# Folding industrial quadcopter

**Who and why**
- Inspection, survey and rescue crews carry cameras, searchlights and drop boxes to sites by van and on foot. They need one aircraft for all of these.
- We are a specialist maker selling through dealers, who also do the repairs. A dealer must be able to change a damaged arm with hand tools.

**Volume and cost**
- 300 aircraft a year.
- Works cost below €4,500 without battery, tooling included.

**Flight**
- Payload 10 kg. Ready to fly with battery, without payload: 12 kg.
- At least 15 minutes of hover with full payload.

**Size**
- Within 1.5 × 1.5 m with the rotors turning.
- Folded, with propellers on and landing gear off: within 800 × 500 × 280 mm.
- At least 175 mm free height under the payload mount.

**Loads**
- Payload mount: 200 N downward (10 kg at 2 g).
- Each rotor mount: 115 N upward.
- Landings at 2 g, on two legs if the ground is uneven.

**Handling**
- One person, bare hands, from case to ready in 5 minutes.
- No single slip of a finger may release a spread arm.
- Battery change without tools.

**Environment**
- IP55, −20 to +40 °C, grass and gravel.

**Must fit**
- Our fleet battery: 44.4 V, 29 Ah, 6.0 kg, 151 × 224 × 96 mm, 200 A burst, with its connector on one end face.
- Existing payloads: M4 screws in two rows 155 mm apart, five per row at 25 mm pitch.
- Payload plug: M12, 12 poles, with 12 V at 2 A, CAN, USB and Ethernet.

**Design reasoning**

## What four rotors must lift

At 22 kg each rotor carries 22 × 9.81 / 4 = 54 N in hover. The structural case is harder: 115 N at the rotor, 338 mm from the hinge face, puts 38.9 N m into each arm joint. The payload mount takes 200 N, and the battery adds 6 × 2 × 9.81 = 118 N to the same supports.

## Rotor size is set by the case

Large rotors save power. The 1.5 m square would admit 730 mm rotors on 767 mm centres, but longer arms and blades would then fold to about 846 mm, and the case allows 800. I choose 598 mm rotors on centres 722 mm across and 732 mm along, which leaves 124 mm between discs.

Each rotor sits directly on an outrunner rated at 1.9 N m, with 3 N m peak. That gives about 64 N continuously and 102 N at peak, so no reducer is needed. A stator 18 mm high would be rated at 1.6 N m, or 54 N, and hover with full payload would need 4% more, so this one is 22 mm high. The 8 mm shaft runs in a 608 and a 698 bearing, and thrust passes through a circlip and the 608 into the stator post.

Two folding blades turn on 6 mm shoulder bolts held at both ends, by a hub and a strap. At 5,800 rpm a blade pulls about 1.9 kN, an estimate. A 13 mm brass bush in the 8 mm root spreads this to 1,900 / (13 × 8) = 18 MPa on the glass-filled nylon.

## Folding sideways, on two levels

Arms that fold down would hang 338 + 46 = 384 mm below their hinges, more than the case height. They fold sideways instead: the front pair back by 125°, then the rear pair forward by 136° outside them.

With straight arms the front motor pods would run into the rear hinge shoulders. Each arm therefore rises 45 mm through an S-bend, which puts the folded front pod's underside 9 mm above the upper deck. The canopy's wings are kept low for the same reason.

A moulded carbon arm would be lighter, but needs a layup tool and hand work for 1,200 arms a year. The cost aim decides for bent 6061 tube, 28.6 × 1.5 mm. At the collar's mouth it sees 115 × 306 / 821 mm³ = 43 MPa. A 20 mm tube with the same wall would bend three times as far. Straight struts, skids and mast are stock carbon tube, cut to length.

## A joint that cannot open by accident

The arm's flange bears on the hinge block over 34 mm of height. Levered about its upper edge, 38.9 N m / 17.2 mm gives 2.3 kN, shared by the hinge pin on one side and a barbed tongue in a sprung hook on the other. Barb and hook meet on an arc centred 0.5 mm past the hook's pivot, so the arm's pull closes the hook. A knurled screw from below then pins the hook, and it enters only if the hook is home. Releasing an arm takes eight turns and then a press.

The pin's lock nut draws the fork onto bronze bushes through a conical spring washer. About 1.3 N m of drag keeps a folded arm from swinging while the aircraft is held about level.

One milled block serves all four corners, upside down for the other hand. That saves a second set of programs and spares.

## Core, battery and payload in one stack

A battery on top would reach 451 mm above the ground, level with the blades. The folded front blades come within 74 mm of the middle there, and the pack is 75.5 mm to each side. It goes under the core, where it also leaves the satellite receivers a clear sky.

The core is two 7075 decks 35 mm apart, screwed to the hinge blocks. Walls of 1.5 mm phenolic laminate close the sides. Four 7075 posts hang the battery bay from the lower deck and carry the leg brackets. Eight M3 screws join the payload frame to the posts: (200 + 118) / 8 = 40 N each on average.

The frame's crossbars are 14 × 4.76 mm over a 128 mm span. With 100 N in the middle, the section at the M4 hole sees 3,190 / 37.8 = 84 MPa.

The pack slides in acetal runners onto a floating socket. Two quarter-turn latches push it home against silicone bumpers.

## Legs that come off by thumb

Carbon struts splay 16° to skids 350 mm apart. A 2 g landing on two feet puts 23.2 × 2 × 9.81 / 2 = 228 N on each. The rear feet stand 107 mm behind their struts, and the struts are 204 mm apart, so one strut sees up to 228 × 311 / 204, or about 350 N. Each strut slides in a slit socket closed by a wing screw, with 10 mm of adjustment along the strut. A snap button stops it there until a thumb presses it.

## Sealed pods that still lose heat

IP55 rules out blowing air over the speed controllers. Each lies on a thermal pad in a two-part aluminium pod whose lower half is finned. The same two halves clamp the tube. Liquid gasket closes the joints, foam seals the canopy, and an O-ring seals the cable way at each hinge. Membrane vents let the core breathe and give the barometer its own port.

## Processes at 300 a year

Pods, blocks, roots and brackets are milled, with corner radii to suit the cutters. Casting tools would still leave the tube seats and pilots to machine. Decks are laser cut and laminate is routed. Blades (2,400 a year), tees, lenses and feet are moulded. So are the canopy and bay nose, because this forms their curved shells, bosses and screw wells in one piece. Cable sleeves and leg buttons are printed in nylon.

Motor kits, bearings, battery, radio, receivers, antennas, connectors and fasteners are bought.

## Leads through the hinge

Each arm has a power pair and a signal lead inside the tube; the rear arms add an antenna cable. They cross the hinge in a lined oval way, 13 × 20 mm, which passes an XT60 plug. A loop in the core takes up the fold, and a spiral guard protects the leads at the knuckle.

## Building and repairing it

Hinges are assembled first and screwed to the lower deck with the bay. Boards, walls, upper deck and end panels follow, then the finished arms, canopy, legs, propellers and battery. To change an arm, the dealer removes the canopy, unplugs the leads through the hatch, opens the latch and draws the hinge pin. Tube and root are bonded and riveted, so they are replaced together.

## Check against the brief

- **Mass, 12 kg: missed.** The pieces add up to about 13.2 kg. Aluminium arms and decks are the price of the cost aim. Carbon would save only about 0.4 kg of the 1.0 kg in their tubes and sheets, so before release the buyer must be asked whether 13.2 kg is acceptable.
- **Payload, 10 kg: to be tested.** At 23.2 kg each rotor needs 57 N, and 54 × 1.9 / 1.6 = 64 N a rotor carries 26.1 kg. That leaves 12% for error in the estimated thrust and for heat, so thrust and the temperatures of motor and controller must be measured at this load and +40 °C. Peak thrust is 1.8 times the weight. The 18 mm stators would save about 0.3 kg, but hold payload to 9.1 kg in continuous hover.
- **Hover, 15 minutes: to be tested.** At 22 kg a rotor takes 1.6 N m at about 4,250 rpm, which is 712 W. At 85% efficiency that draws 75 A in all, or 82 A at 23.2 kg. 80% of 29 Ah then lasts 17 minutes.
- **Open size: met,** 1,320 × 1,330 mm.
- **Folded size: met,** about 723 × 432 × 255 mm.
- **Free height: met,** 198 mm under the screw heads.
- **Payload, rotor and landing loads: to be tested.** The tube and crossbar stresses above, 43 and 84 MPa, are low against the 240 MPa at which 6061-T6 yields. Hook, barb, hinge pin and leg brackets must still be worked out.
- **Five-minute set-up, tool-free battery change and arm change: to be tested.** The first two need no tools; the arm change needs hand tools.
- **Arm release: met.** It takes two separate actions.
- **IP55 and temperature: to be tested.** So are landings on grass and gravel. Hinge drag may fall to about 0.75 N m at −20 °C. With the aircraft on its side, the motor kit alone pulls with 0.279 × 9.81 × 0.335 = 0.92 N m, so the folded arms need a strap, which isn't in the model yet.
- **Battery, payload screws and plug: met in size.** The 151 × 96 mm pack has 154 mm between the posts and 97.3 mm between the runners. Ten M4 threads lie in two rows 155 mm apart, at 25 mm pitch. The M12 socket has 12 poles, for 12 V at 2 A, CAN, USB and Ethernet. The connector's place on the pack must still be compared with a fleet battery.
- **Cost: not costed.** Bent tube, stock carbon tube and the common hinge block serve it, but pieces, tooling and assembly must be priced against €4,500 before release.

One weakness stays. The arms' first bending mode is estimated at 39 to 46 Hz, below the unloaded hover speed of about 55 Hz, so rotors pass through it whenever they slow down. Blades are paired and each rotor is trimmed to 5 g mm to keep the shaking small. Folded blades may not settle so exactly again, so run-ups through the mode after refolding must still show that it is harmless.

design.py (build123d, millimetres) builds the pieces and their assembly, and ends with product, the parts list, where each made piece names the folder of its shop programs. Its other words: bodies: what moves as one, the first standing still; joins: how the copies of a body hold; joints: a tree, each at 0 in the pose drawn; stops: copies that meet at the end of a range; followers: pushed along until they touch; springs: their two ends; cables: drawn only; order: each copy with the way it comes from, and how far; show: about six seconds of the product at work; limbs: a latch, tab or flap that bends as part of its piece; yearly: how many are made in a year; spec: the ratings, loads, sizes and flows of such a product; drives: what moves each axis; tools: tool points with their payload; balances: it walks, flies, swims or balances. Part 1 of 4:

FILE: design.py
"""HEQ E2 folding industrial quadcopter. The front, with the mast and the red lamps, faces -y."""
import functools
import math

from build123d import *


# ---- Rotors and arms
ROTOR_X, ROTOR_Y = 361, 366
FRONT_SWEEP, REAR_SWEEP = 36, 45  # each arm's angle from the x axis
FRONT_FOLD, REAR_FOLD = 125, 136  # the front arms fold back, the rear ones forward outside them
ARM_Z, ARM_RISE = 335, 45
ARM_REACH = 338  # from the hinge block's face to the rotor
TUBE_D, TUBE_WALL = 28.575, 1.5  # 1 1/8 inch aluminium tube
BEND_R, BEND_ANGLE, BEND_MIDDLE = 57, 34, 139
RIVET_D, RIVET_L, RIVET_HOLE, RIVET_HEAD, RIVET_SEAT, RIVET_GRIP = 3.2, 9.5, 3.3, 6.7, 7, 4.2  # ISO 15973: this length grips 3.5 to 5
POD_Z = ARM_Z + ARM_RISE

# ---- Fastener holes
PITCH = {2: 0.4, 2.5: 0.45, 3: 0.5, 4: 0.7}
TAP_DRILL = {2: 1.6, 2.5: 2.05, 3: 2.5, 4: 3.3}
CLEAR = {2: 2.4, 2.5: 2.9, 3: 3.4, 4: 4.5}
SINK = {3: 6.8, 4: 9.1}  # countersinks for ISO 10642
THREAD = {"block": 7.5, "keeper": 6, "wall": 6, "case": 7, "mount": 3.6, "motor": 7, "mast": 4.4, "post end": 8, "post edge": 6, "plunger": 10.5, "bracket": 9}  # depths of the blind threads
LEAD_IN, SMALL_LEAD_IN, SPOT_FACE, CENTRE_HOLE = 0.5, 0.3, 0.5, 2

# ---- Fold hinge: x along the arm from the block's face, y toward the pin
BLOCK_H, BLOCK_SIDE, BLOCK_CORNER = 35, 24.5, -23
BLOCK_WEB, BLOCK_TAIL, BLOCK_NOTCH = 8, 19, (-4, 14.5)
BLOCK_LOBE = (27, 22)  # along and behind the latch face
BLOCK_SCREWS = [(-8, 19.5), (-15, 19.5), (-8, -11), (-28, -22)]
BLOCK_POCKET, BLOCK_POCKET_DEPTH = [(-12.5, -6.5), (-26, -6.5), (-28.5, -15.5), (-22, -19.5), (-12.5, -13.5)], 7
WALL_SCREW_X = -11.5
PIN, PIN_D, PIN_HEAD, PIN_HEAD_H, LUG_R = (4, 23), 5, 10.5, 2.5, 5.5
PIN_PLAY, PIN_SLOT = 0.04, (1.2, 1.2)
PIN_SHANK, PIN_TAIL, PIN_RELIEF = 34.5, 7.3, (3, 1.1)  # the shank ends inside the lug, so that the M4 lock nut draws the fork on the bushes: 1.3 N m of drag keeps a folded arm folded
PIN_WASHER, PIN_WASHER_FREE, PIN_WASHER_FITTED = (9, 4.3, 1), 1.3, 1.2  # DIN 6796: this spring keeps the drag in the cold and as the faces bed in
KNUCKLE_H, BUSH_D, BUSH_L, BUSH_FLANGE = 18, 7, 9.5, 1
FORK_GAP, FORK_FLOOR, FORK_START = 20.04, -3.2, 15.5
WEB_X, WEB_Y, HEEL_TIP, HEEL_NOTCH_R = 12.4, 27, 8.9, 1.65  # a heel ends the fold, behind on the block and in front on a plate
STOP_X = (-18.5, -3.7)
WAY_Y, WAY_D, WAY_RUN, SLEEVE_BORE, SLEEVE_ROUND = 4, 16, 7, 13, 1.2  # lined cable way through block and root, an upright oval that an XT60 plug (15.6 x 8.2) passes
SEAL_BORE, SEAL_CORD, SEAL_GROOVE = 17.4, 1.8, (2.3, 1.35)  # the ring is stretched round the oval, so that it stays in while the arm is folded; 14% of squeeze are left when the latch's play is taken up
BLOCK_DOWEL, BLOCK_DOWEL_D, BLOCK_DOWEL_L, BLOCK_DOWEL_DEPTH, PILOT_PLAY = (-5, 10.5), 3, 6, 4.5, 0.1  # with the hook's dowel it locates a block on the lower deck
FLANGE_T, COLLAR_D, COLLAR_L, COLLAR_RIVET_X = 3.5, 35, 32, 19
GLUE_GAP = 0.2
TONGUE_H, TONGUE_ROOT = 14.6, (-22.6, -19)

# ---- Fold latch: a along the block's latch face from its corner, b into the block
LATCH_ANGLE = FRONT_SWEEP
HOOK_PIVOT, HOOK_HUB, HOOK_T, HOOK_SWING, HOOK_BORE, DOWEL_D, DOWEL_HOLE, DOWEL_L = (19, 8), 4.5, 14.8, 9.2, 4.1, 4, 3.97, 36  # the hook turns in grease on a stainless dowel
CATCH_R, UNDERCUT = 18.4, 0.5  # barb and hook meet on an arc whose centre lies past the pivot, so that the arm's pull shuts the hook
CATCH_PLAY = 0.12  # 10 N at the pod shut the joint against ring and drag; the hook then drops in freely, until its shoulder lies on the panel
CATCH_B = HOOK_PIVOT[1] + UNDERCUT
HOOK_FACE, BARB_FACE = ([(HOOK_PIVOT[0] - math.sqrt(r**2 - (b - CATCH_B) ** 2), b) for b in (tip, CATCH_B, root)] for r, tip, root in ((CATCH_R, 7.3, 12), (CATCH_R - CATCH_PLAY, 9.9, 6)))
BARB = [BARB_FACE[0], (1.8, 9.9), (6, 7)]
HOOK_THROAT, BUTTON_ROOT, BUTTON_TIP = [(7.3, 12), HOOK_FACE[2]], [(8.3, 0), (5, 0)], [(8.3, -5), (5, -5)]  # the button frees the arm when it is flush with the keeper
HOOK = [HOOK_FACE[0], (-3.8, 7.3), (-3.8, 12.4), (-1.5, 14.5), (2, 15), (15, 15), (19, 12.5), (19, 3.5), (12.5, 0), BUTTON_ROOT[0], *BUTTON_TIP, BUTTON_ROOT[1], (7.3, 4), *HOOK_THROAT]
LOCK, LOCK_L, LOCK_HEAD, LOCK_TURNS = (11.5, 10.5), 16, (16, 3.5), 8  # second lock: a thumb screw from under the deck pins the hook, and seats only if the hook is home; so many turns free it
HOOK_SLOT, HOOK_SLOT_H, HOOK_SLOT_DEPTH = (-5.5, 25.5), 15, 18
SPRING_A, SPRING_SEAT, SPRING_FLOOR, SPRING_HOLE = 9, 15, 26.5, 4.8
SPRING_D, SPRING_WIRE, SPRING_COILS, SPRING_FREE = 4.4, 0.6, 7, 15  # 10 N shut, 15 N open
KEEPER_A, KEEPER_W, KEEPER_H, KEEPER_SCREW_Z, BUTTON_T, BUTTON_WINDOW = 6.2, 10, 33, 12.5, 7.8, (6.8, 8.6)

# ---- Core
SHEET, UPPER_SHEET = 1.52, 2.28
LAMINATE = 1.5
DECK_Z, UPPER_Z = ARM_Z - BLOCK_H / 2, ARM_Z + BLOCK_H / 2  # the decks' inner faces
CORE_X, CORE_SHOULDER_Y, CORE_REAR, CORE_REAR_X = 104, -128, 148, 97
EDGE_SET_BACK = 1.6  # decks and canopy end behind the hinge faces
SIDE_WALL_X, SIDE_WALL_Y, SIDE_TABS, TAB_L = 97, (-140.9, 71), (-95, -35, 25), 20
SHOULDER_X, SHOULDER_TAB_X, WING_TIP_X = (-58, -5.3), -40, -4
WALL_H, TAB_PLAY = BLOCK_H - 0.2, 0.4  # the decks seat on the blocks, and sealant fills the rest
POSTS = [(s * x, y) for x, y in ((90, -75), (90, -15), (90, 45), (48, 128)) for s in (1, -1)]
HATCH, HATCH_Y = (150, 210), -25  # opening in the upper deck
REAR_PANEL_BEND, REAR_BEND_R = 28, 2  # a, where the rear panel leaves the block
GROMMET_Y, GROMMET_HOLE, PORT_Y, PORT_HOLE = -137, 20, -170, 12.2
STATIC_PORT_Y, BREATHER_Y, BREATHER_HOLE, BREATHER_NUT_H = 62, -9, 6.2, 3  # two vents above the battery, out of wash and rain: the barometer's own static port, and the core's breather

# ---- Canopy: y, then the height at the middle, the channel's edge, the ridge and the side
CANOPY_ROWS = [(-190, 363, 361.5, 362, 356.5), (-171, 371, 368.7, 370, 361), (-148, 375, 373, 375.3, 365.3), (-125, 377.5, 376, 379, 369), (-70, 381, 380.3, 385, 375),
               (0, 382, 381.5, 387, 377), (70, 379, 378.5, 383.5, 374), (120, 373, 372.5, 375.5, 370.3), (152, 368, 367.6, 369, 367.6)]
CHANNEL_X, RIDGE_X, DOME_X = 34, 42, 142
CANOPY_WALL, CANOPY_DRAFT = 2, 2
CANOPY_FILLET, CANOPY_WING_X = CANOPY_WALL / 2, 99  # the walls meet in a fillet inside; out in the low wings, only those that run lengthwise
GASKET_T, GASKET_SQUEEZED, GASKET_W, CANOPY_FOOT_D = 1.5, 1, 3.4, 5  # a foot under each screw stops the squeeze
CANOPY_Z = UPPER_Z + UPPER_SHEET + GASKET_SQUEEZED
LEDGE_Z, SCALLOP, SCALLOP_END = 367, [(91, 367), (83.5, 370.5), (71, 387)], [(60, -137), (150, -112)]
WING_STEPS = [(104.5, 364), (109, 362.7), (114, 361.3), (129, 359.6)]
GILLS, GILL_H = [[(77, 124), (91, 94), (91, 71)], [(75, 35), (91, -4), (91, -26)], [(76, -58), (91, -82), (91, -100)]], 0.9
SLASH_Y, SLASH_DEPTH = (76, 46, 14), 0.6
SCOOP_X, SCOOP_STEPS = 52, [(-175.5, 359.5), (-171.5, 362.5)]
CANOPY_SCREWS = [(s * x, y) for x, y in ((59, -181), (99.5, -121), (99.5, 59), (121, 97), (89, 143.5)) for s in (1, -1)]
CANOPY_BOSS_D, CANOPY_SEAT = 7, 2
CANOPY_HOLE, CANOPY_WELL_D = 2.8, 4.6  # 0.8 of room round each screw and its head, for the scatter of the moulding's shrinkage

# ---- Pod: x outward from the rotor axis, z from the tube's axis
POD_R, POD_TOP, POD_TAIL, NECK_Y, NECK_R = 35.2, 17, -90, 18.5, 80
NOSE_R, NOSE_ROOT, NOSE_CORNER, NOSE_SLOPE, NOSE_SLOPE_R = 45, 42, 25.5, 30, 36.5
TUBE_END, POD_RIVET_X, RIDGE_Y, CLAMP_LEDGE = -46, -63, 8.5, 5.5
CLAMP_X, CLAMP_Y, CLAMP_LUG_R, CLAMP_GAP, CLAMP_SLIT_END, CLAMP_LUG_H = (-81, -72), 21.5, 3.5, 0.8, -58, 8
CLAMP_SEAT_D, CLAMP_SEAT = 6, CLAMP_LEDGE - 0.3
CLAMP_SCREWS = [(x, s * CLAMP_Y) for x in CLAMP_X for s in (1, -1)]
VENT_X, VENT_W, VENT_Y, VENT_DEPTH = (-43, -39, -35), 1.6, 12.5, 3
SADDLE_X, SADDLE_R, SADDLE_DEPTH, LUG_NOTCH = -47.5, 36, 1.5, (2.5, 1.3)  # the dip between ridge and motor; the notch between two lugs
ROOM_R, ROOM_TOP, ROOM_FLOOR, PASSAGE_Y = 33, 14, -5.5, 11
CASE_SCREWS, CASE_BOSS_R, CASE_SEAT_D, CASE_SEAT = [(24.75, 19), (24.75, -19)], 3.5, 5, -7
SINK_BOTTOM, SINK_BEVEL, FIN_ROOT, FIN_PITCH, FIN_GAP, FIN_SLOTS = -16, 3.5, -7.5, 4.5, 3.2, range(-15, 8)
NECK_FIN_Y, NECK_FIN_ROOT = 8.3, -12.5  # the slots run shallower under the tube
STUD_Y, STUD_D, STUD_H = 11, 5.6, 3
LAMP_W, LAMP_H, LAMP_BACK, LENS_R, LENS_WALL = 34, 12, 35, 46.5, 1.5
LAMP_BOARD, LAMP_WAY, LENS_PLAY = (29, 11), 9, 0.3
PHASE_X, PHASE_PITCH, PHASE_HOLE, PHASE_D = -26, 6, 4, 2.6
BUNG_X, BUNG_T, BUNG_POWER_Y, BUNG_SIGNAL, POWER_D, SIGNAL_D = -52, 3, 5, (-3.5, 7.5), 4.2, 2.4
BUNG_GRIP, BUNG_SLIT = 0.3, 0.5
PHASE_PLUG, PHASE_PIN = (18.4, 6.4, 6), (3.5, 5)  # each half of the motor's plug, and its contacts
PHASE_TAIL, PHASE_TAIL_HOLE, PHASE_WINDOW, PHASE_RELIEF = (3, 2), 3.2, (18.4, 6.4), 0.8  # the socket's pins are soldered through the board; pad and heat sink keep clear of their joints
COAX_HOLE, MOUNT_X, MOUNT_Y, MOUNT_T, MOUNT_D, MOUNT_H, SMA_D = 4.2, -10, 11.5, 2, 13, 7.5, 6.35  # the hole passes the lead's MMCX plug
JACK_TAIL, JACK_ROOM, JACK_Z, JACK_THREAD, JACK_NUT, SMA_HOLE, COAX_D = 4.5, 9.5, -6, 9.5, 1.6, 6.5, 1.8
ESC_OUTLINE = [(30, -9), (30, 9), (21, 14), (19.5, 16), (19.5, 23), (12, 29), (-12, 29), (-25, 20), (-30, 11), (-30, -11), (-25, -20), (-12, -29), (12, -29), (19.5, -23), (19.5, -16), (21, -14)]
BOARD_T, PAD_T, SHIM = 1.6, 0.6, (6, 3, 0.5)  # the shims stop the squeeze of the pad

STATOR_D, STATOR_BORE, STATOR_Z, STACK, SLOTS, POLES = 62, 38, 4, 22, 24, 28
CAN_D, CAN_BORE, MAGNET_T, CAN_Z, CAN_SEAM = 70, 66.4, 1.8, 1, 29.4
CAN_GROOVES, CAN_GROOVE = (27, 31.8), (0.7, 0.3)
BELL_RIM, BELL_TOP, BELL_INSIDE = 34, 38, 30.5
POST_PILOT, POST_SCREW_R = 25, 16
LOWER_BEARING, UPPER_BEARING = (8, 22, 7), (8, 19, 6)  # 608 and 698
LOWER_BEARING_Z, UPPER_BEARING_Z, WAVE_H = -2.5, 20, 1
SHAFT_D, SHAFT_SEAT, SHAFT_HEAD, SHAFT_END, PRESS, BOND_PLAY = 8.005, 11, 14, -5, 0.03, 0.06  # upper journal k5
SHAFT_SLIP_D = 7.97  # the upper bearing is pressed on alone, by its inner ring; the rest slides into the lower one and is bonded
CIRCLIP_GROOVE = (7.6, 0.9)  # DIN 471
PUTTY_T, PUTTY_H, PUTTY_ARC = 1.5, 2.5, 30  # balancing putty in the ring's rim; each bell gets its own amount and place
POST_SCREWS = [(POST_SCREW_R * math.cos(math.radians(a)), POST_SCREW_R * math.sin(math.radians(a))) for a in (45, 135, 225, 315)]

# ---- Propeller
PROP_R, PIVOT_R = 299, 26  # 24 inch class
HUB_T, HUB_END_R, HUB_WAIST, HUB_DROP, HUB_RIB = 4, 6.5, 9.5, 2.3, (24, 11)
HUB_PILOT = 2.2
HUB_SCREWS = [(i * 5.5, j * 10) for i in (1, -1) for j in (1, -1)]
ROOT_T, ROOT_R, ROOT_L, LEAF_T, BOLT_D, BOLT_HOLE, BOLT_HEAD = 8, 11.5, 37, 4.5, 6, 6.1, (9, 1.6)
EYE_D, EYE_WAIST = 13, (12.4, 3)  # a brass bush is moulded into the root: 1.9 kN at full speed bear on the nylon with 18 MPa
WASHER_T, STRAP_T, STRAP_POCKET = 0.8, 3.3, 1.6
BOLT_L, BOLT_THREAD = 12, 5.5  # the shoulder seats on the hub, and a wave washer under the strap sets the friction
BLADE_Z = BELL_TOP + HUB_T + WASHER_T + ROOT_T / 2
STRAP_Z = BELL_TOP + HUB_T + BOLT_L + STRAP_POCKET - STRAP_T
# radius, leading edge, trailing edge, blade angle, thickness, height of the leading edge
BLADE_ROWS = [(30, 7, -7, 2, 3, 0), (36, 10.5, -13, 8, 3.6, 0.6), (46, 16.3, -25, 14.5, 4.3, 2), (60, 17.2, -31.3, 15.5, 4.6, 2.5), (80, 17, -32.5, 15.5, 4.6, 2.7), (110, 16.2, -31.3, 14, 4.6, 2.9),
              (160, 13.6, -27.7, 11.5, 4.3, 3), (220, 9.3, -22.4, 9, 3.3, 2.8), (265, 6, -18.2, 7.6, 2.4, 2.2), (284, 4.5, -16.5, 7, 2, 1.9), (293, 3.6, -15.5, 7, 1.9, 1.7), (297, 1.5, -13.5, 7, 1.7, 1.5), (PROP_R, -2.5, -9.5, 7, 1.3, 1.1)]
AIRFOIL = [(0, 0), (0.03, 0.52), (0.12, 0.88), (0.3, 1), (0.55, 0.7), (0.8, 0.28), (1, 0)]  # share of the chord, share of the thickness
CAMBER, TRAILING_EDGE = 0.045, 1

# ---- Bay
BAY_X, BAY_POST, BAY_FLOOR_Z, END_SCREW_Y = 77, (6.35, 25.4), 205.5, 7
LEG_Y = (-108.5, 95)
BAY_TOP = DECK_Z - SHEET
BAY_POST_X, BAY_OUT = BAY_X + BAY_POST[0] / 2, BAY_X + BAY_POST[0] + LAMINATE
BAY_FRONT, BAY_REAR = LEG_Y[0] - BAY_POST[1] / 2, LEG_Y[1] + BAY_POST[1] / 2
BAY_MIDDLE = (BAY_FRONT + BAY_REAR) / 2
BAY_END_SCREWS = [(s * BAY_POST_X, y + k * END_SCREW_Y) for y in LEG_Y for s in (1, -1) for k in (1, -1)]
FRONT_SCREW_Z, SIDE_SCREW_Z, BRACKET_SCREW_Z = (222.5, 247, 273, 297.5), (211, 253), (274, 290)
FRAME_T, FRAME_RAIL, FRAME_NOSE, CROSSBAR_W, PAYLOAD_X = 4.76, 21, 12, 14, (-50, -25, 0, 25, 50)
FRAME_RECESS = (136, 2)  # the front bar lies back between the ends of the rails
CROSSBAR_Y = (-77.5, 77.5)  # a load hangs under the middle of the rotors
RUNNER, RUNNER_X, RUNNER_SCREWS, RUNNER_RAMP = (214, 11.5, 6.6), 70.75, (-88, 0, 88), 2
GUIDE, GUIDE_PLAY = (177, 2.5, 16.5), 1  # a runner's wall between the posts, and its distance from the battery; 1.5 are free above the battery
GUIDE_ROOT, GUIDE_CREST, GUIDE_FLARE, GUIDE_SLOT = 48, 73, 1.5, 3.4  # the wall's ends are tongues that reach in to the battery: they lead it to the socket, and give way at 12 N/mm to a wide or swollen one
RUNNER_HOLES = [(s * RUNNER_X, BAY_MIDDLE + y) for s in (1, -1) for y in RUNNER_SCREWS]
STRIP_X, STRIP_Z, STRIP_W, STRIP_T = 64, (212, 245), 7.5, 3.04
NOSE_X, NOSE_Z, NOSE_CREASE, NOSE_DEPTH, NOSE_WALL, BEZEL_Z, BEZEL_R, BEZEL_SCREW_Z = 77, 259.5, 286.5, 30, 2, 250, 14, 254.5
BEZEL_SLOTS, BEZEL_DRAIN_D = (24, 32, 40, 48, 56), 2
BEZEL_FILLET = 0.5  # between hood and bezel, clear of the screws' heads
BATTERY, BUMPER_H, BUMPER_SEAT, SOCKET_Z, SOCKET_BODY, SOCKET_FLANGE, SOCKET_SCREW_X = (151, 224.4, 95.8), 5, 2, 294, (24, 14), 4, 18.5
SOCKET_FLOAT, FLOAT_HOLE, SHOULDER = 0.7, 6, (4, 4)  # the socket floats on two grommets, so that no load goes through its contacts; shoulder screws
SOCKET_STAND_OFF = (SHOULDER[1] - SHEET) / 2
BATTERY_Z, SOCKET_PINS = BAY_FLOOR_Z + RUNNER[2], [(5.5, 6), (-5.5, 5)]  # x and diameter; unequal, so that they mate one way only
TURN_LATCH_R, TURN_LATCH_HUB, TURN_LATCH_T, TURN_LATCH_Z, TURN_LATCH_SWING = 19, 4.75, 3.8, FRONT_SCREW_Z[1], 90
LATCH_RAMP, LATCH_RAMP_ANGLE, THUMB_WING = 1, 30, (7, 17, 3.2, 7)  # the wing's ends on the latch's middle line, its width and height
STOP_R, STOP_D, STOP_L, STOP_OUT, STOP_GROOVE = 7.5, 3, 8, 2, (3.2, 2.4)  # a pin in a groove ends the latch's swing
DETENT_R, DETENT_D, PLUNGER_L, PLUNGER_BALL, PLUNGER_STROKE = 14, 2.4, 9, 2.5, 0.8  # a ball plunger keeps it shut or open
DETENT_DEPTH = (DETENT_D + PLUNGER_BALL * (1 - math.sqrt(2))) / 2
DOWEL_PRESS = DOWEL_D - DOWEL_HOLE

# ---- Landing gear: lengths along the strut from the skid's axis
SKID_X, SKID_Z, SKID_ENDS, LEG_SPLAY, LEG_D, LEG_BORE = 175, 14.3, (-212, 217), 16, 20, 18
STRUT_L, SOCKET_MOUTH, SOCKET_L, SOCKET_D, SOCKET_BORE = 250, 231, 35, 24, 20.1
WING_SCREW_AT, WING_SCREW_Y, WING_SEAT, WING_HUB, WING_SCREW_L = 9.5, 14, 6.5, 8, 12
EARS, EAR_FILLET, SLIT = (13, 18.5, 14), 6.4, (1.6, 26)  # the ears' width, reach and height, and the slit
GUSSET_W, GUSSET_TOP, GUSSET_KNEE, GUSSET_BASE, GUSSET_POCKET = 16, 313, 305, 3.2, 4
TEE_H, TEE_L, TEE_D, SLEEVE_D = 39, 28, 23.6, 24.2
TEE_FILLET = 0.8  # where socket and sleeve meet, inside and out; the strut's chamfer clears it
SOCKET_DEPTH = SLEEVE_D / 2 + STRUT_L - SOCKET_MOUTH  # at its shortest a strut stands on the socket's floor
LEG_TRAVEL, LEG_BUTTON_D, LEG_BUTTON_AT, LEG_SLOT = 10, 6, 6.5, 6.5  # a snap button in a slot of the socket's outer side leaves 21 mm of strut in the socket, until it is pressed
LEG_SPRING, LEG_BUTTON_TIP, LEG_BUTTON_PRESS, LEG_BUTTON_HOLE = (8, 1.6, 24), 12.5, 6.5, 6.5  # the width, thickness and length of its spring's legs; its tip, the angle that frees it and its hole
LEG_BUTTON_DOME, FINGER_SCOOP, FINGER_SCOOP_ANGLE = 1, 1, 30  # in the scoop a thumb presses it 2.3 deep; from 1.5 on, the slot's end cams the dome in as the leg is pulled
LEG_SPRING_Y = math.sqrt(LEG_BORE**2 - LEG_SPRING[0] ** 2) / 2 + 0.2  # the legs press on the bore
FOOT_L, FOOT_FLOOR, FOOT_GRIP = 31, 3, 0.8

# ---- Mast and avionics
MAST_D, MAST_OUT, MAST_FOOT, MAST_FOOT_Z, MAST_SOCKET = 8, 7.5, (17, 14, 16), 337, 9
MAST_SCREW, MAST_WAY, MAST_LEAD_Z, MAST_LEAD_HOLE, MAST_HOLE, PUCK_WAY, PUCK_FLOOR = (5.7, 11), (5, 10), 3.5, 4, 8.1, 5, 2
PUCK_D, PUCK_Z, PUCK_SEAT = 60, 431, (24, 11, 12)
PDB, PDB_Y, PDB_HOLES, PDB_LIFT = (104, 76), -56, [(i * 47, j * 33) for i in (1, -1) for j in (1, -1)], 8
FC, FC_Y, FC_HOLES, FC_LIFT = (55, 39), 25, [(i * 24, j * 16) for i in (1, -1) for j in (1, -1)], 8
TRAY, TRAY_T, DAMPERS, DAMPER_H, DAMPER_END = (82, 52), 1.9, [(i * 35, j * 20) for i in (1, -1) for j in (1, -1)], 16, 4  # 90 g on 2.4 N/mm ring at 26 Hz, half the slowest rotor speed
RADIO, RADIO_Y, RADIO_HOLES = (70, 44, 16), 108, [(i * 30, j * 17) for i in (1, -1) for j in (1, -1)]
RECEIVER, RECEIVER_Y = (36, 36, 9), 104
BAROMETER, CAP_D, CAP_BORE, CAP_ROOM, CAP_H = (-16.5, 13.5), 8.6, 6.2, 3, 4.2  # a cap shuts the barometer off from the core, and a second one sits on the static port
SPIGOT, SPIGOT_L, HOSE_D, HOSE_BORE = (3.4, 1.6), 5, 5, 3  # 0.8 ml of air lie behind the port's membrane, and follow the height in about 0.01 s

# ---- Where leads meet the boards, in each board's own x and y
FRONT_PLUG_X, REAR_PLUG_Y, PLUG_PITCH, TERMINAL = 29, 14, 7.2, (9, -27)  # XT60 for the arms, M6 screw terminals for the battery
TERMINAL_ROWS, TERMINAL_PITCH, TERMINAL_HOLE = 5, 2.54, 1.475  # their press-fit pins
PDB_PORTS = {"controller": (-9.4, 38), "radio": (20, 38), "payload": (52, -12), "gauge": (-52, -12)}
FC_PORTS = {"power": (-12.6, -19.5), "puck": (1, -19.5), "payload": (13, -19.5), "radio": (-8, 19.5), "receiver": (8, 19.5)}
FC_ARM_Y = 5.5
ESC_POWER, ESC_PHASES, ESC_SIGNAL, ESC_LAMP_X, LAMP_LEAD_Y = [(-26.3, 6.5), (-26.3, -6.5)], [(x, 0) for x in (-20, -14, -8)], (14.7, -19.5), 27, 2

UP, DOWN = (Align.CENTER, Align.CENTER, Align.MIN), (Align.CENTER, Align.CENTER, Align.MAX)


def sin(degrees):
    return math.sin(math.radians(degrees))


def cos(degrees):
    return math.cos(math.radians(degrees))


def tan(degrees):
    return math.tan(math.radians(degrees))


def polar(radius, degrees):
    return radius * cos(degrees), radius * sin(degrees)


def outline(points, radius=0, arc=None):
    """A polygon; a third number on a corner is its own radius, and with arc its closing side bows through that point."""
    flat = [tuple(p[:2]) for p in points]
    if sum(a[0] * b[1] - a[1] * b[0] for a, b in zip(flat, flat[1:] + flat[:1])) < 0:
        flat.reverse()
    with BuildSketch() as sketch:
        if arc:
            with BuildLine():
                Polyline(*flat)
                ThreePointArc(flat[-1], arc, flat[0])
            make_face()
        else:
            Polygon(*flat, align=None)
        for p in points:
            if r := p[2] if len(p) > 2 else radius:
                fillet(sketch.vertices().sort_by_distance((p[0], p[1], 0))[0], r)
    return sketch.sketch


def near(shapes, *points):
    return [shapes.sort_by_distance(Vector(*p))[0] for p in points]


def ridges(solid, least=30):
    """The edges at which a solid's skin turns outward by that angle or more."""
    normals, found = {}, []
    for face in solid.faces():
        for edge in face.edges():
            normal = face.normal_at(edge @ 0.5)
            other = normals.setdefault(edge, normal)
            if normal.cross(other).dot(edge % 0.5) > sin(least):
                found.append(edge)
    return found


def inset(points, by):
    """The corners of an anticlockwise polygon whose sides have moved inward."""
    moved = []
    for a, b, c in zip(points[-1:] + points, points, points[1:] + points[:1]):
        n, m = (Vector(p[1] - q[1], q[0] - p[0]).normalized() for p, q in ((a, b), (b, c)))
        moved.append(tuple(Vector(*b) + (n + m) * (by / (1 + n.dot(m))))[:2])
    return moved


def drafted(points, z0, z1, draft):
    """A prism on an anticlockwise polygon that narrows upward by its draft."""
    ends = ((points, z0), (inset(points, (z1 - z0) * tan(draft)), z1))
    return Solid.make_loft([Wire.make_polygon([(x, y, z) for x, y in ring]) for ring, z in ends], ruled=True)


def both_sides(right):
    return right + [(-p[0], *p[1:]) for p in reversed(right)]


def turned(profile):
    """A solid of revolution about z from (radius, z) corners."""
    with BuildPart() as part:
        revolve(Plane.XZ * outline(profile), Axis.Z)
    return part.part


def drilled(d, depth, flat=False):
    """The room of a hole that goes down from z = 0 and ends in the drill's point."""
    return turned([(0, 0), (d / 2, 0), (d / 2, -depth), (0, -depth - (0 if flat else d / 2 * tan(20)))])


def tapped(m, depth):
    """A blind thread, drilled three pitches deeper."""
    core, bottom = TAP_DRILL[m] / 2, depth + 3 * PITCH[m]
    return turned([(0, 0), (m / 2, 0), (m / 2, -depth), (core, -depth), (core, -bottom), (0, -bottom - core * tan(20))])


def mouth(d, wide):
    """A 90 degree countersink or lead-in at z = 0."""
    return turned([(0, 0), (wide / 2, 0), (d / 2, (d - wide) / 2), (0, (d - wide) / 2)])


def oval(d):
    """The cable way's section, that wide."""
    with BuildSketch() as section:
        SlotOverall(d + WAY_RUN, d, rotation=90)
    return section.sketch


def centre_hole(z):
    """The corners of the tailstock's hole in an end that looks down."""
    return [(0, z + CENTRE_HOLE / 2 / tan(30)), (CENTRE_HOLE / 2, z)]


def sink(tool, way, *points):
    """Cuts a hole at each point, into a face that looks that way."""
    for point in points:
        add(Plane(origin=point, z_dir=way) * tool, mode=Mode.SUBTRACT)


def at_z(points, z):
    return [(x, y, z) for x, y in points]


# ---- Where the four arms are: front right, front left, rear right, rear left
ARMS = range(4)
ARM_NAMES = ("front right", "front left", "rear right", "rear left")
HEADING = (-FRONT_SWEEP, 180 + FRONT_SWEEP, REAR_SWEEP, 180 - REAR_SWEEP)
PIN_SIDE = (1, -1, -1, 1)
SPIN = (1, -1, -1, 1)  # 1: anticlockwise from above
PROP_ANGLE = (56.5, 122, 132.5, 56)
POD = [Location((i * ROTOR_X, j * ROTOR_Y, POD_Z), (0, 0, h)) for (i, j), h in zip(((1, -1), (-1, -1), (1, 1), (-1, 1)), HEADING)]
ROOT = [p * Pos(-ARM_REACH, 0, -ARM_RISE) for p in POD]
HINGE = [r * Rot(0 if s > 0 else 180, 0, 0) for r, s in zip(ROOT, PIN_SIDE)]  # a block serves the other hand upside down
HINGE_PIN = [r * Pos(PIN[0], s * PIN[1]) for r, s in zip(ROOT, PIN_SIDE)]
MOTOR = [p * Pos(0, 0, POD_TOP) for p in POD]
ROTOR = [m * Rot(0, 0, a - h) for m, a, h in zip(MOTOR, PROP_ANGLE, HEADING)]
PIVOT = [r * Rot(0, 0, a) * Pos(PIVOT_R, 0) for r in ROTOR for a in (0, 180)]
WAY = Plane.YZ.shift_origin((0, WAY_Y, 0))
LATCH_FACE = Plane(origin=(0, BLOCK_CORNER, 0), x_dir=(cos(LATCH_ANGLE), sin(LATCH_ANGLE), 0), z_dir=(sin(LATCH_ANGLE), -cos(LATCH_ANGLE), 0))
LEG = [Location((s * SKID_X, y, SKID_Z), (0, 0, 90 - 90 * s)) * Rot(0, -LEG_SPLAY, 0) for s in (1, -1) for y in LEG_Y]


def spot(place, x=0, y=0, z=0):
    return list((place * Pos(x, y, z)).position)


def way(place, x, y, z):
    return list(Vector(*spot(place, x, y, z)) - place.position)


def plan(place, x, y):
    return tuple(spot(place, x, y)[:2])


def latch(a, b):
    """A place by the latch face, in the hinge block's x and y."""
    return -a * cos(LATCH_ANGLE) - b * sin(LATCH_ANGLE), BLOCK_CORNER - a * sin(LATCH_ANGLE) + b * cos(LATCH_ANGLE)


FRONT_CORNER_X, CORE_FRONT = plan(HINGE[0], *latch(0, 0))
MAST_Y = CORE_FRONT - SHEET - MAST_OUT
DECK_SCREWS = [plan(h, x, y) for h in HINGE for x, y in BLOCK_SCREWS]
DECK_PILOTS = {d + PILOT_PLAY: [plan(h, *at) for h in HINGE] for d, at in ((DOWEL_D, latch(*HOOK_PIVOT)), (BLOCK_DOWEL_D, BLOCK_DOWEL))}
KEEPER_SCREWS = [(KEEPER_A, s * KEEPER_SCREW_Z) for s in (1, -1)]
LOCK_HOLES = [plan(h, *latch(*LOCK)) for h in HINGE]


# ================================================================ Fold hinge
def make_hinge_block():
    top, (px, py), (near_side, far_side) = BLOCK_H / 2, PIN, BLOCK_NOTCH
    neck = (px - LUG_R * math.sqrt(2) - (py - BLOCK_SIDE), BLOCK_SIDE, 3.3)
    with BuildPart() as block:
        with BuildSketch() as shape:
            add(outline([latch(0, 0), (0, py - LUG_R, 1.7), (px, py - LUG_R), (px - LUG_R * cos(45), py + LUG_R * sin(45)), neck, (-BLOCK_TAIL, BLOCK_SIDE, 2), (-BLOCK_TAIL, far_side, 2),
                         (-BLOCK_WEB, far_side, 3.5), (-BLOCK_WEB, near_side, 3.5), (-28, near_side, 4), (*latch(*BLOCK_LOBE), 4), (*latch(BLOCK_LOBE[0], 0), 1)]))
            with Locations(PIN):
                Circle(LUG_R)
        extrude(amount=top, both=True)
        with BuildSketch(Plane.YZ.offset(FORK_FLOOR)):  # the fork for the knuckle
            add(outline([(FORK_START, -FORK_GAP / 2, 1.7), (35, -FORK_GAP / 2), (35, FORK_GAP / 2), (FORK_START, FORK_GAP / 2, 1.7)]))
        extrude(amount=15, mode=Mode.SUBTRACT)
        with BuildSketch(Plane.YZ):  # groove for the O-ring
            with Locations((WAY_Y, 0)):
                add(oval(SEAL_BORE + 2 * SEAL_GROOVE[0]))
                add(oval(SEAL_BORE), mode=Mode.SUBTRACT)
        extrude(amount=-SEAL_GROOVE[1], mode=Mode.SUBTRACT)
        extrude(WAY * oval(WAY_D), BLOCK_WEB + 1, dir=(-1, 0, 0), mode=Mode.SUBTRACT)
        with BuildSketch(LATCH_FACE):  # slot for the hook and the tongue
            with Locations((-sum(HOOK_SLOT) / 2, 0)):
                RectangleRounded(HOOK_SLOT[1] - HOOK_SLOT[0], HOOK_SLOT_H, 1.7)
        extrude(amount=-HOOK_SLOT_DEPTH, mode=Mode.SUBTRACT)
        sink(drilled(SPRING_HOLE, SPRING_FLOOR, flat=True), LATCH_FACE.z_dir, (*latch(SPRING_A, 0), 0))
        sink(tapped(3, THREAD["keeper"]), LATCH_FACE.z_dir, *[(*latch(a, 0), z) for a, z in KEEPER_SCREWS])
        sink(tapped(3, THREAD["wall"]), (0, 1, 0), (WALL_SCREW_X, BLOCK_SIDE, 0))
        with Locations(PIN):
            Hole(PIN_D / 2)
        with Locations(latch(*HOOK_PIVOT)):
            Hole(DOWEL_HOLE / 2)
        with Locations(latch(*LOCK)):
            Hole(4 / 2)
        for s in (1, -1):
            extrude(Plane.XY.offset(s * top) * outline(BLOCK_POCKET, 3.3), BLOCK_POCKET_DEPTH, dir=(0, 0, -s), mode=Mode.SUBTRACT)
            sink(tapped(3, THREAD["block"]), (0, 0, s), *at_z(BLOCK_SCREWS, s * top))
            sink(mouth(PIN_D, PIN_D + 2 * LEAD_IN), (0, 0, s), (*PIN, s * top))
            sink(mouth(DOWEL_HOLE, DOWEL_D + 2 * SMALL_LEAD_IN), (0, 0, s), (*latch(*HOOK_PIVOT), s * top))
            for tool in (drilled(BLOCK_DOWEL_D - DOWEL_PRESS, BLOCK_DOWEL_DEPTH + 1.2), mouth(BLOCK_DOWEL_D - DOWEL_PRESS, BLOCK_DOWEL_D + 2 * SMALL_LEAD_IN)):
                sink(tool, (0, 0, s), (*BLOCK_DOWEL, s * top))
    return block.part


def heel():
    """The ends of the land that lies on the block's side when a rear arm is folded."""
    return [plan(Location((*PIN, 0), -REAR_FOLD), -along, BLOCK_SIDE - PIN[1]) for along in (HEEL_TIP, 1)]


def make_arm_root():
    top, half, (px, py) = BLOCK_H / 2 - 0.3, KNUCKLE_H / 2, PIN
    bore, (outer, inner) = TUBE_D + GLUE_GAP, TONGUE_ROOT
    with BuildPart() as root:
        with BuildSketch(Plane.YZ):
            Circle(COLLAR_D / 2)
        extrude(amount=COLLAR_L)
        chamfer(root.edges().sort_by(Axis.X)[-1], LEAD_IN)
        with BuildSketch(Plane.YZ):  # flange
            upper = [(FORK_START + 4, half), (FORK_START - 0.5, half, 3.3), (FORK_START - 0.5, top - 3), (FORK_START - 3.5, top), (BLOCK_CORNER, top, 1)]
            add(outline(upper + [(y, -z, *r) for y, z, *r in reversed(upper)]))
        extrude(amount=FLANGE_T)
        with BuildSketch(Plane.YZ) as web:
            Circle(COLLAR_D / 2)
            Rectangle(py - LUG_R + 1, KNUCKLE_H, align=(Align.MIN, Align.CENTER))
            fillet(near(web.vertices(), (15, half, 0), (15, -half, 0)), 3.3)
        extrude(amount=WEB_X)
        with BuildSketch() as knuckle:
            Polygon((0, 10), (WEB_X, 10), (WEB_X, WEB_Y), *heel(), (px - LUG_R * cos(17), py - LUG_R * sin(17)), (0, FORK_START), align=None)
            with Locations(PIN):
                Circle(LUG_R)
            fillet(near(knuckle.vertices(), (px + 5, py + 2.5, 0)), HEEL_NOTCH_R)
        extrude(amount=half, both=True)
        with BuildSketch():  # barbed tongue
            add(outline([*[latch(*p) for p in BARB], (-4.5, outer), (1, outer), (1, inner + 3), (0, inner + 3), (0, inner, 2.05), (*latch(*BARB_FACE[2]), 2.05)], arc=latch(*BARB_FACE[1])))
        extrude(amount=TONGUE_H / 2, both=True)
        sink(drilled(bore, COLLAR_L - FLANGE_T, flat=True), (1, 0, 0), (COLLAR_L, 0, 0))
        sink(mouth(bore, bore + 2 * LEAD_IN), (1, 0, 0), (COLLAR_L, 0, 0))
        extrude(WAY * oval(WAY_D), FLANGE_T, dir=(1, 0, 0), mode=Mode.SUBTRACT)
        with Locations(PIN):
            Hole(BUSH_D / 2)
        for s in (1, -1):
            sink(drilled(RIVET_SEAT, SPOT_FACE, flat=True), (0, s, 0), (COLLAR_RIVET_X, s * COLLAR_D / 2, 0))
            sink(drilled(RIVET_HOLE, 5), (0, s, 0), (COLLAR_RIVET_X, s * COLLAR_D / 2, 0))
    return root.part


PIN_R = (PIN_D - PIN_PLAY) / 2
PIN_END = -BLOCK_H - PIN_TAIL
PIN_PROFILE = [(4 / 2 - 0.4, PIN_END), (4 / 2, PIN_END + 0.4), (4 / 2, -PIN_SHANK), (PIN_R - SMALL_LEAD_IN, -PIN_SHANK), (PIN_R, SMALL_LEAD_IN - PIN_SHANK), (PIN_R, 0),
               (PIN_HEAD / 2, 0), (PIN_HEAD / 2, PIN_HEAD_H - 0.6), (PIN_HEAD / 2 - 0.6, PIN_HEAD_H)]


def make_hinge_pin():
    with BuildPart() as pin:
        add(turned([*centre_hole(PIN_END), *PIN_PROFILE, (0, PIN_HEAD_H)]))
        with BuildSketch(Plane.XY.offset(-PIN_SHANK)):  # the thread's relief
            Circle(PIN_D)
            Circle(PIN_RELIEF[0] / 2, mode=Mode.SUBTRACT)
        extrude(amount=-PIN_RELIEF[1], mode=Mode.SUBTRACT)
        with Locations((0, 0, PIN_HEAD_H)):
            Box(PIN_HEAD + 1, *PIN_SLOT, align=DOWN, mode=Mode.SUBTRACT)
    return pin.part


BUSH_END, BUSH_R = BUSH_FLANGE - BUSH_L, (BUSH_D + PRESS) / 2
BUSH_PROFILE = [(BUSH_R - SMALL_LEAD_IN, BUSH_END), (BUSH_R, BUSH_END + LEAD_IN), (BUSH_R, 0), (LUG_R, 0), (LUG_R, BUSH_FLANGE - LEAD_IN), (LUG_R - LEAD_IN, BUSH_FLANGE)]


def make_hinge_bush():
    """The chamfer on its flange leads the knuckle into the fork."""
    with BuildPart() as bush:
        add(turned([(PIN_D / 2, BUSH_END), *BUSH_PROFILE, (PIN_D / 2 + SMALL_LEAD_IN, BUSH_FLANGE), (PIN_D / 2, BUSH_FLANGE - SMALL_LEAD_IN)]))
    return bush.part


def way_sleeve(length):
    """A liner of the cable way, with rounded mouths."""
    with BuildPart() as sleeve:
        extrude(oval(WAY_D - GLUE_GAP) - oval(SLEEVE_BORE), length)
        fillet([edge for face in sleeve.faces().filter_by(Axis.Z) for edge in face.inner_wires()[0].edges()], SLEEVE_ROUND)
    return sleeve.part


def make_block_sleeve():
    return way_sleeve(BLOCK_WEB)


def make_root_sleeve():
    return way_sleeve(FLANGE_T)

def make_latch_hook():
    inside = {**dict.fromkeys(HOOK_THROAT, 1.7), BUTTON_ROOT[0]: 1.3, **dict.fromkeys(BUTTON_TIP, 0.8)}
    shoulder = BUTTON_ROOT[0][1]
    with BuildPart() as hook:
        with BuildSketch():
            add(outline([(*latch(*p), inside.get(p, 0)) for p in HOOK], arc=latch(*HOOK_FACE[1])))
            with Locations(latch(*HOOK_PIVOT)):
                Circle(HOOK_HUB)
                Circle(HOOK_BORE / 2, mode=Mode.SUBTRACT)
            with Locations(latch(*LOCK)):
                Circle(CLEAR[4] / 2, mode=Mode.SUBTRACT)
        extrude(amount=HOOK_T / 2, both=True)
        for s in (1, -1):  # only the button passes through the panel
            extrude(Plane.XY.offset(s * BUTTON_T / 2) * outline([latch(a, b) for a, b in ((0, shoulder), (12, shoulder), (12, -6), (0, -6))]), HOOK_T, dir=(0, 0, s), mode=Mode.SUBTRACT)
            sink(mouth(HOOK_BORE, DOWEL_D + 2 * LEAD_IN), (0, 0, s), (*latch(*HOOK_PIVOT), s * HOOK_T / 2))
            sink(mouth(CLEAR[4], CLEAR[4] + 2 * SMALL_LEAD_IN), (0, 0, s), (*latch(*LOCK), s * HOOK_T / 2))
    return hook.part


def make_latch_spring():
    with BuildPart() as spring:
        with BuildSketch():
            Circle(SPRING_D / 2)
            Circle(SPRING_D / 2 - SPRING_WIRE, mode=Mode.SUBTRACT)
        extrude(amount=SPRING_FLOOR - SPRING_SEAT)
    return spring.part


def keeper_holes(x):
    """The button's window and the two screw holes."""
    with BuildSketch() as holes:
        with Locations((x, 0)):
            RectangleRounded(*BUTTON_WINDOW, 0.4)
        with Locations((x, KEEPER_SCREW_Z), (x, -KEEPER_SCREW_Z)):
            Circle(CLEAR[3] / 2)
    return holes.sketch


def make_fold_stop():
    with BuildPart() as stop:
        with BuildSketch():
            with Locations((sum(STOP_X) / 2, 0)):
                RectangleRounded(STOP_X[1] - STOP_X[0], WALL_H, 1)
            with Locations((WALL_SCREW_X, 0)):
                Circle(CLEAR[3] / 2, mode=Mode.SUBTRACT)
        extrude(amount=SHEET)
    return stop.part


def make_keeper():
    with BuildPart() as keeper:
        with BuildSketch():
            RectangleRounded(KEEPER_W, KEEPER_H, 2)
            add(keeper_holes(0), mode=Mode.SUBTRACT)
        extrude(amount=SHEET)
    return keeper.part


BEND_STRAIGHT = (ARM_RISE - 2 * BEND_R * (1 - cos(BEND_ANGLE))) / sin(BEND_ANGLE)
BEND_RUN = 2 * BEND_R * sin(BEND_ANGLE) + BEND_STRAIGHT * cos(BEND_ANGLE)
BEND_START, BEND_END, TUBE_TIP = BEND_MIDDLE - BEND_RUN / 2, BEND_MIDDLE + BEND_RUN / 2, ARM_REACH + TUBE_END
TUBE_PATH = [(FLANGE_T, 0), (BEND_START, 0), (BEND_START + BEND_R * sin(BEND_ANGLE), BEND_R * (1 - cos(BEND_ANGLE))),
             (BEND_END - BEND_R * sin(BEND_ANGLE), ARM_RISE - BEND_R * (1 - cos(BEND_ANGLE))), (BEND_END, ARM_RISE), (TUBE_TIP, ARM_RISE)]


def make_arm_tube():
    a, b, c, d, e, f = TUBE_PATH
    with BuildPart() as tube:
        with BuildLine(Plane.XZ) as path:
            Line(a, b)
            TangentArc(b, c, tangent=(1, 0))
            Line(c, d)
            TangentArc(d, e, tangent=polar(1, BEND_ANGLE))
            Line(e, f)
        with BuildSketch(Plane.YZ.offset(FLANGE_T)):
            Circle(TUBE_D / 2)
            Circle(TUBE_D / 2 - TUBE_WALL, mode=Mode.SUBTRACT)
        sweep(path=path.line)
        sink(drilled(RIVET_HOLE, 2 * TUBE_D), (0, 1, 0), (COLLAR_RIVET_X, TUBE_D, 0))
        for s, d in ((1, RIVET_HOLE), (-1, COAX_HOLE)):  # rivet above, coaxial cable below
            sink(drilled(d, TUBE_D / 2), (0, 0, s), (ARM_REACH + POD_RIVET_X, 0, ARM_RISE + s * TUBE_D / 2))
    return tube.part


# ================================================================ Pod
NECK_X = -math.sqrt((POD_R + NECK_R) ** 2 - (NECK_Y + NECK_R) ** 2)


def pod_outline(lugs=False):
    blend = math.degrees(math.atan2(NECK_Y + NECK_R, NECK_X))
    with BuildSketch() as shape:
        with BuildLine():
            Polyline((POD_TAIL, 0), (POD_TAIL, NECK_Y), (NECK_X, NECK_Y))
            TangentArc((NECK_X, NECK_Y), polar(POD_R, blend), tangent=(1, 0))
            RadiusArc(polar(POD_R, blend), polar(POD_R, NOSE_ROOT), POD_R)
            Line(polar(POD_R, NOSE_ROOT), polar(NOSE_R, NOSE_CORNER))
            RadiusArc(polar(NOSE_R, NOSE_CORNER), (NOSE_R, 0), NOSE_R)
            mirror(about=Plane.XZ)
        make_face()
        fillet(near(shape.vertices(), *[(*polar(POD_R, s * NOSE_ROOT), 0) for s in (1, -1)]), 10)
        fillet(near(shape.vertices(), *[(*polar(NOSE_R, s * NOSE_CORNER), 0) for s in (1, -1)]), 4.5)
        if lugs:
            first, last = CLAMP_X[0] - CLAMP_LUG_R, CLAMP_X[1] + CLAMP_LUG_R
            with Locations(((first + last) / 2, 0)):
                RectangleRounded(last - first, 2 * (CLAMP_Y + CLAMP_LUG_R), CLAMP_LUG_R)
            fillet(near(shape.vertices(), *[(x, s * NECK_Y, 0) for x in (first, last) for s in (1, -1)]), 2.5)
            with Locations(*[((first + last) / 2, s * (CLAMP_Y + CLAMP_LUG_R + LUG_NOTCH[0] - LUG_NOTCH[1])) for s in (1, -1)]):
                Circle(LUG_NOTCH[0], mode=Mode.SUBTRACT)
    return shape.sketch


def pod_room():
    """The controller's room, with the passage to the tube and two screw bosses."""
    (boss_x, boss_y), flare = CASE_SCREWS[0], 50
    tip = -CASE_BOSS_R / sin(flare)
    with BuildSketch() as room:
        Circle(ROOM_R)
        with Locations((TUBE_END - 4, 0)):
            RectangleRounded(30, 2 * PASSAGE_Y, 3.3, align=(Align.MIN, Align.CENTER))
        for s in (1, -1):
            with Locations(Location((boss_x, s * boss_y, 0), s * math.degrees(math.atan2(boss_y, boss_x)))):
                add(outline([(tip, 0, CASE_BOSS_R), (tip + 10, 10 * tan(flare)), (tip + 10, -10 * tan(flare))]), mode=Mode.SUBTRACT)
        fillet([v for v in room.vertices() if v.X > 0 and abs(v.Y) > 1 and abs(math.hypot(v.X, v.Y) - ROOM_R) < 0.01], 3.3)
    return room.sketch


def make_pod_body():
    slope_foot = RIDGE_Y + POD_TOP - CLAMP_LEDGE
    with BuildPart() as body:
        extrude(pod_outline(), POD_TOP)
        extrude(pod_outline(lugs=True), CLAMP_LEDGE)
        with BuildSketch(Plane.YZ.offset(POD_TAIL)):  # the clamp's sloping shoulders and the tube's seat
            for s in (1, -1):
                add(outline([(s * (RIDGE_Y - 1), POD_TOP + 1), (s * slope_foot, CLAMP_LEDGE, 5), (s * 30, CLAMP_LEDGE), (s * 30, POD_TOP + 1)]))
            Circle(TUBE_D / 2)
        extrude(amount=TUBE_END - POD_TAIL, mode=Mode.SUBTRACT)
        with Locations((CLAMP_SLIT_END, 0, 0)):
            Box(40, 60, CLAMP_GAP, align=(Align.MAX, Align.CENTER, Align.MIN), mode=Mode.SUBTRACT)
        with BuildSketch(Plane.XZ.rotated((0, 0, -50))):  # the nose falls away outside the can
            Polygon((NOSE_SLOPE_R - 1, POD_TOP + tan(NOSE_SLOPE)), (NOSE_SLOPE_R + 12, POD_TOP - 12 * tan(NOSE_SLOPE)), (NOSE_SLOPE_R + 12, POD_TOP + 1), align=None)
        revolve(axis=Axis.Z, revolution_arc=100, mode=Mode.SUBTRACT)
        with BuildPart(mode=Mode.SUBTRACT):  # the ridge ends in a bevel
            with BuildSketch(Plane.XZ):
                add(outline([(SADDLE_X - SADDLE_DEPTH, POD_TOP), (SADDLE_X, POD_TOP - SADDLE_DEPTH), (0, POD_TOP - SADDLE_DEPTH), (0, POD_TOP)]))
            extrude(amount=SADDLE_R - 0.5, both=True)
            Cylinder(SADDLE_R, 3 * POD_TOP, mode=Mode.SUBTRACT)
        with BuildSketch(Plane.XY.offset(POD_TOP)):
            with Locations(*[(x, s * (VENT_Y + 10)) for x in VENT_X for s in (1, -1)]):
                SlotOverall(20, VENT_W, rotation=90)
        extrude(amount=-VENT_DEPTH, mode=Mode.SUBTRACT)
        extrude(pod_room(), ROOM_TOP, dir=(0, 0, 1), mode=Mode.SUBTRACT)
        sink(drilled(POST_PILOT + 0.05, 4, flat=True), (0, 0, 1), (0, 0, POD_TOP))
        sink(mouth(POST_PILOT, POST_PILOT + 2 * LEAD_IN), (0, 0, 1), (0, 0, POD_TOP))
        sink(drilled(CLEAR[3], 4), (0, 0, 1), *at_z(POST_SCREWS, POD_TOP))
        sink(drilled(PHASE_HOLE, 4), (0, 0, 1), *[(PHASE_X, k * PHASE_PITCH, POD_TOP) for k in (-1, 0, 1)])
        sink(drilled(RIVET_HOLE, 5), (0, 0, 1), (POD_RIVET_X, 0, POD_TOP))
        sink(drilled(CLAMP_SEAT_D, POD_TOP - CLAMP_SEAT, flat=True), (0, 0, 1), *at_z(CLAMP_SCREWS, POD_TOP))
        sink(drilled(CLEAR[3], POD_TOP), (0, 0, 1), *at_z(CLAMP_SCREWS, POD_TOP))
        sink(tapped(2.5, THREAD["case"]), (0, 0, -1), *at_z(CASE_SCREWS, 0))
    return body.part


def fin_slots(neck=False):
    """Middle x, and the y at which each slot starts and ends; neck: the shallow ones under the tube."""
    slots = []
    for x in (k * FIN_PITCH for k in FIN_SLOTS):
        start, end = -40, 40
        if x < TUBE_END + FIN_PITCH / 2:
            start = NECK_FIN_Y if neck else TUBE_D / 2 + 0.5
        elif neck:
            break
        elif x == 0:
            start = STUD_Y + STUD_D / 2 + 0.5
            slots.append((x, STUD_D / 2 + 0.5 - STUD_Y, STUD_Y - STUD_D / 2 - 0.5))
        slots += [(x, start, end), (x, -end, -start)] if start > 0 else [(x, start, end)]
    return slots


MOUNT_SCREWS = [(MOUNT_X, s * MOUNT_Y) for s in (1, -1)]


def phase_window():
    """The room under the phase socket's solder joints."""
    with BuildSketch() as window:
        with Locations(ESC_PHASES[1]):
            SlotOverall(*PHASE_WINDOW)
    return window.sketch


def make_heat_sink():
    with BuildPart() as sink_:
        extrude(pod_outline(), -SINK_BOTTOM, dir=(0, 0, -1))
        chamfer([e for e in sink_.edges().group_by(Axis.Z)[0] if e.center().X > POD_TAIL + 1], SINK_BEVEL)
        extrude(pod_outline(lugs=True), CLAMP_LUG_H, dir=(0, 0, -1))
        for neck, root in ((False, FIN_ROOT), (True, NECK_FIN_ROOT)):
            with BuildSketch(Plane.XY.offset(SINK_BOTTOM)):
                for x, start, end in fin_slots(neck):
                    with Locations((x, (start + end) / 2)):
                        SlotOverall(end - start, FIN_GAP, rotation=90)
            extrude(amount=root - SINK_BOTTOM, mode=Mode.SUBTRACT)
        with Locations((0, STUD_Y, SINK_BOTTOM), (0, -STUD_Y, SINK_BOTTOM)):
            Cylinder(STUD_D / 2, STUD_H, align=DOWN)
        with BuildSketch(Plane.YZ.offset(POD_TAIL)):
            Circle(TUBE_D / 2)
        extrude(amount=TUBE_END - POD_TAIL, mode=Mode.SUBTRACT)
        extrude(pod_room(), -ROOM_FLOOR, dir=(0, 0, -1), mode=Mode.SUBTRACT)
        extrude(phase_window(), PHASE_RELIEF - ROOM_FLOOR, dir=(0, 0, -1), mode=Mode.SUBTRACT)
        with Locations((LAMP_BACK, 0, 0)):  # the lamp's leads
            Box(10, LAMP_WAY, -ROOM_FLOOR, align=DOWN, mode=Mode.SUBTRACT)
        with BuildSketch():  # seat for the lamp board and the lens
            with Locations((LAMP_BACK, 0)):
                RectangleRounded(20, LAMP_W + LENS_PLAY, 2.5, align=(Align.MIN, Align.CENTER))
        extrude(amount=-LAMP_H - LENS_PLAY, mode=Mode.SUBTRACT)
        sink(drilled(3, 25), (0, 0, 1), (0, STUD_Y, 0), (0, -STUD_Y, 0))
        sink(drilled(3, CLAMP_LUG_H + 1), (0, 0, 1), *at_z(CLAMP_SCREWS, 0))
        sink(drilled(CLEAR[2.5], -SINK_BOTTOM), (0, 0, -1), *at_z(CASE_SCREWS, SINK_BOTTOM))
        sink(drilled(CASE_SEAT_D, CASE_SEAT - SINK_BOTTOM, flat=True), (0, 0, -1), *at_z(CASE_SCREWS, SINK_BOTTOM))
        sink(drilled(COAX_HOLE, 4), (0, 0, -1), (POD_RIVET_X, 0, SINK_BOTTOM))
        sink(tapped(2, THREAD["mount"]), (0, 0, -1), *[(POD_RIVET_X + x, y, SINK_BOTTOM) for x, y in MOUNT_SCREWS])
    return sink_.part


LENS_X = LAMP_BACK + BOARD_T


def lens_form(wall):
    """Open toward -z; y is the height."""
    w, h, front = LAMP_W / 2 - wall, LAMP_H / 2 - wall, LENS_R - wall - LENS_X
    with BuildPart() as form:
        with BuildSketch():
            RectangleRounded(2 * w, 2 * h, 1.8 - wall / 2)
        extrude(amount=front + 1, taper=1)
        with Locations((0, 0, -LENS_X)):
            Cylinder(LENS_R - wall, 2 * LAMP_H, rotation=(90, 0, 0), mode=Mode.INTERSECT)
        if wall:  # the fillet inside
            fillet(form.faces().sort_by(Axis.Z)[-1].edges(), wall / 2)
    return form.part


def make_lens():
    with BuildPart() as lens:
        add(lens_form(0))
        add(lens_form(LENS_WALL), mode=Mode.SUBTRACT)
    return lens.part


def board(shape, holes, d, thickness=BOARD_T):
    with BuildPart() as plate:
        with BuildSketch():
            add(shape)
            if holes:
                with Locations(*holes):
                    Circle(d / 2, mode=Mode.SUBTRACT)
        extrude(amount=thickness)
    return plate.part


ESC_HOLES = [(0, STUD_Y), (0, -STUD_Y)]


def make_speed_controller():
    with BuildPart() as plate:
        add(board(outline(ESC_OUTLINE), ESC_HOLES, 3.2))
        with Locations(*ESC_PHASES):
            Hole(PHASE_TAIL_HOLE / 2)
    return plate.part


def make_thermal_pad():
    return board(outline(ESC_OUTLINE, 2) - phase_window(), ESC_HOLES, SHIM[0] + 0.6, PAD_T)


def rounded(w, h, r):
    return outline([(-w / 2, -h / 2), (w / 2, -h / 2), (w / 2, h / 2), (-w / 2, h / 2)], r)


def make_lamp_board():
    return board(rounded(*LAMP_BOARD, 0), [], 0)


def make_cable_bung():
    """It is clipped over the finished leads by its slits and pushed into the tube's end; the leads slide in it when the pod is opened."""
    with BuildPart() as bung:
        with BuildSketch():
            Circle(TUBE_D / 2 - TUBE_WALL + BUNG_GRIP / 2)
            for at, d in (((BUNG_POWER_Y, 0), POWER_D), ((-BUNG_POWER_Y, 0), POWER_D), (BUNG_SIGNAL, SIGNAL_D)):
                with Locations(Location((*at, 0), math.degrees(math.atan2(at[1], at[0])))):
                    Circle(d / 2 - 0.1, mode=Mode.SUBTRACT)
                    Rectangle(TUBE_D / 2, BUNG_SLIT, align=(Align.MIN, Align.CENTER), mode=Mode.SUBTRACT)
        extrude(amount=BUNG_T)
    return bung.part


def make_antenna_mount():
    with BuildPart() as mount:
        with BuildSketch():
            add(outline([(x, s * y) for s in (1, -1) for x, y in [(MOUNT_D / 2 + 0.5, 6), (MOUNT_X + 2, MOUNT_Y + 3.5), (MOUNT_X - 3.5, MOUNT_Y + 3.5)][::s]], 2))
        extrude(amount=-MOUNT_T)
        Cylinder(MOUNT_D / 2, MOUNT_H, align=DOWN)
        sink(drilled(JACK_ROOM, -JACK_Z, flat=True), (0, 0, 1), (0, 0, 0))
        Hole(SMA_HOLE / 2)  # SMA bulkhead
        with Locations(*MOUNT_SCREWS):
            Hole(CLEAR[2] / 2)
    return mount.part


# ================================================================ Motor
POST_TOP, LIP_R = STATOR_Z + STACK, 7.5
LOWER_SEAT_R, UPPER_SEAT_R = ((bearing[1] + 0.03) / 2 for bearing in (LOWER_BEARING, UPPER_BEARING))  # retaining compound for 175 C holds both rings in the warm post, the upper one under its washer's preload
POST_OUTSIDE_TOP = [(STATOR_BORE / 2 - 0.02 - LEAD_IN, POST_TOP), (STATOR_BORE / 2 - 0.02, POST_TOP - LEAD_IN), (STATOR_BORE / 2 - 0.02, STATOR_Z), (STATOR_BORE / 2 + 2.5, STATOR_Z), (STATOR_BORE / 2 + 2.5, 0)]
POST_OUTSIDE_FOOT = [(POST_PILOT / 2 - SMALL_LEAD_IN, LOWER_BEARING_Z), (POST_PILOT / 2, LOWER_BEARING_Z + SMALL_LEAD_IN), (POST_PILOT / 2, 0), (STATOR_BORE / 2 + 2.5, 0)]
POST_BORE_TOP = [(UPPER_BEARING[1] / 2 + SMALL_LEAD_IN, POST_TOP), (UPPER_SEAT_R, POST_TOP - SMALL_LEAD_IN), (UPPER_SEAT_R, UPPER_BEARING_Z - WAVE_H), (LIP_R, UPPER_BEARING_Z - WAVE_H)]
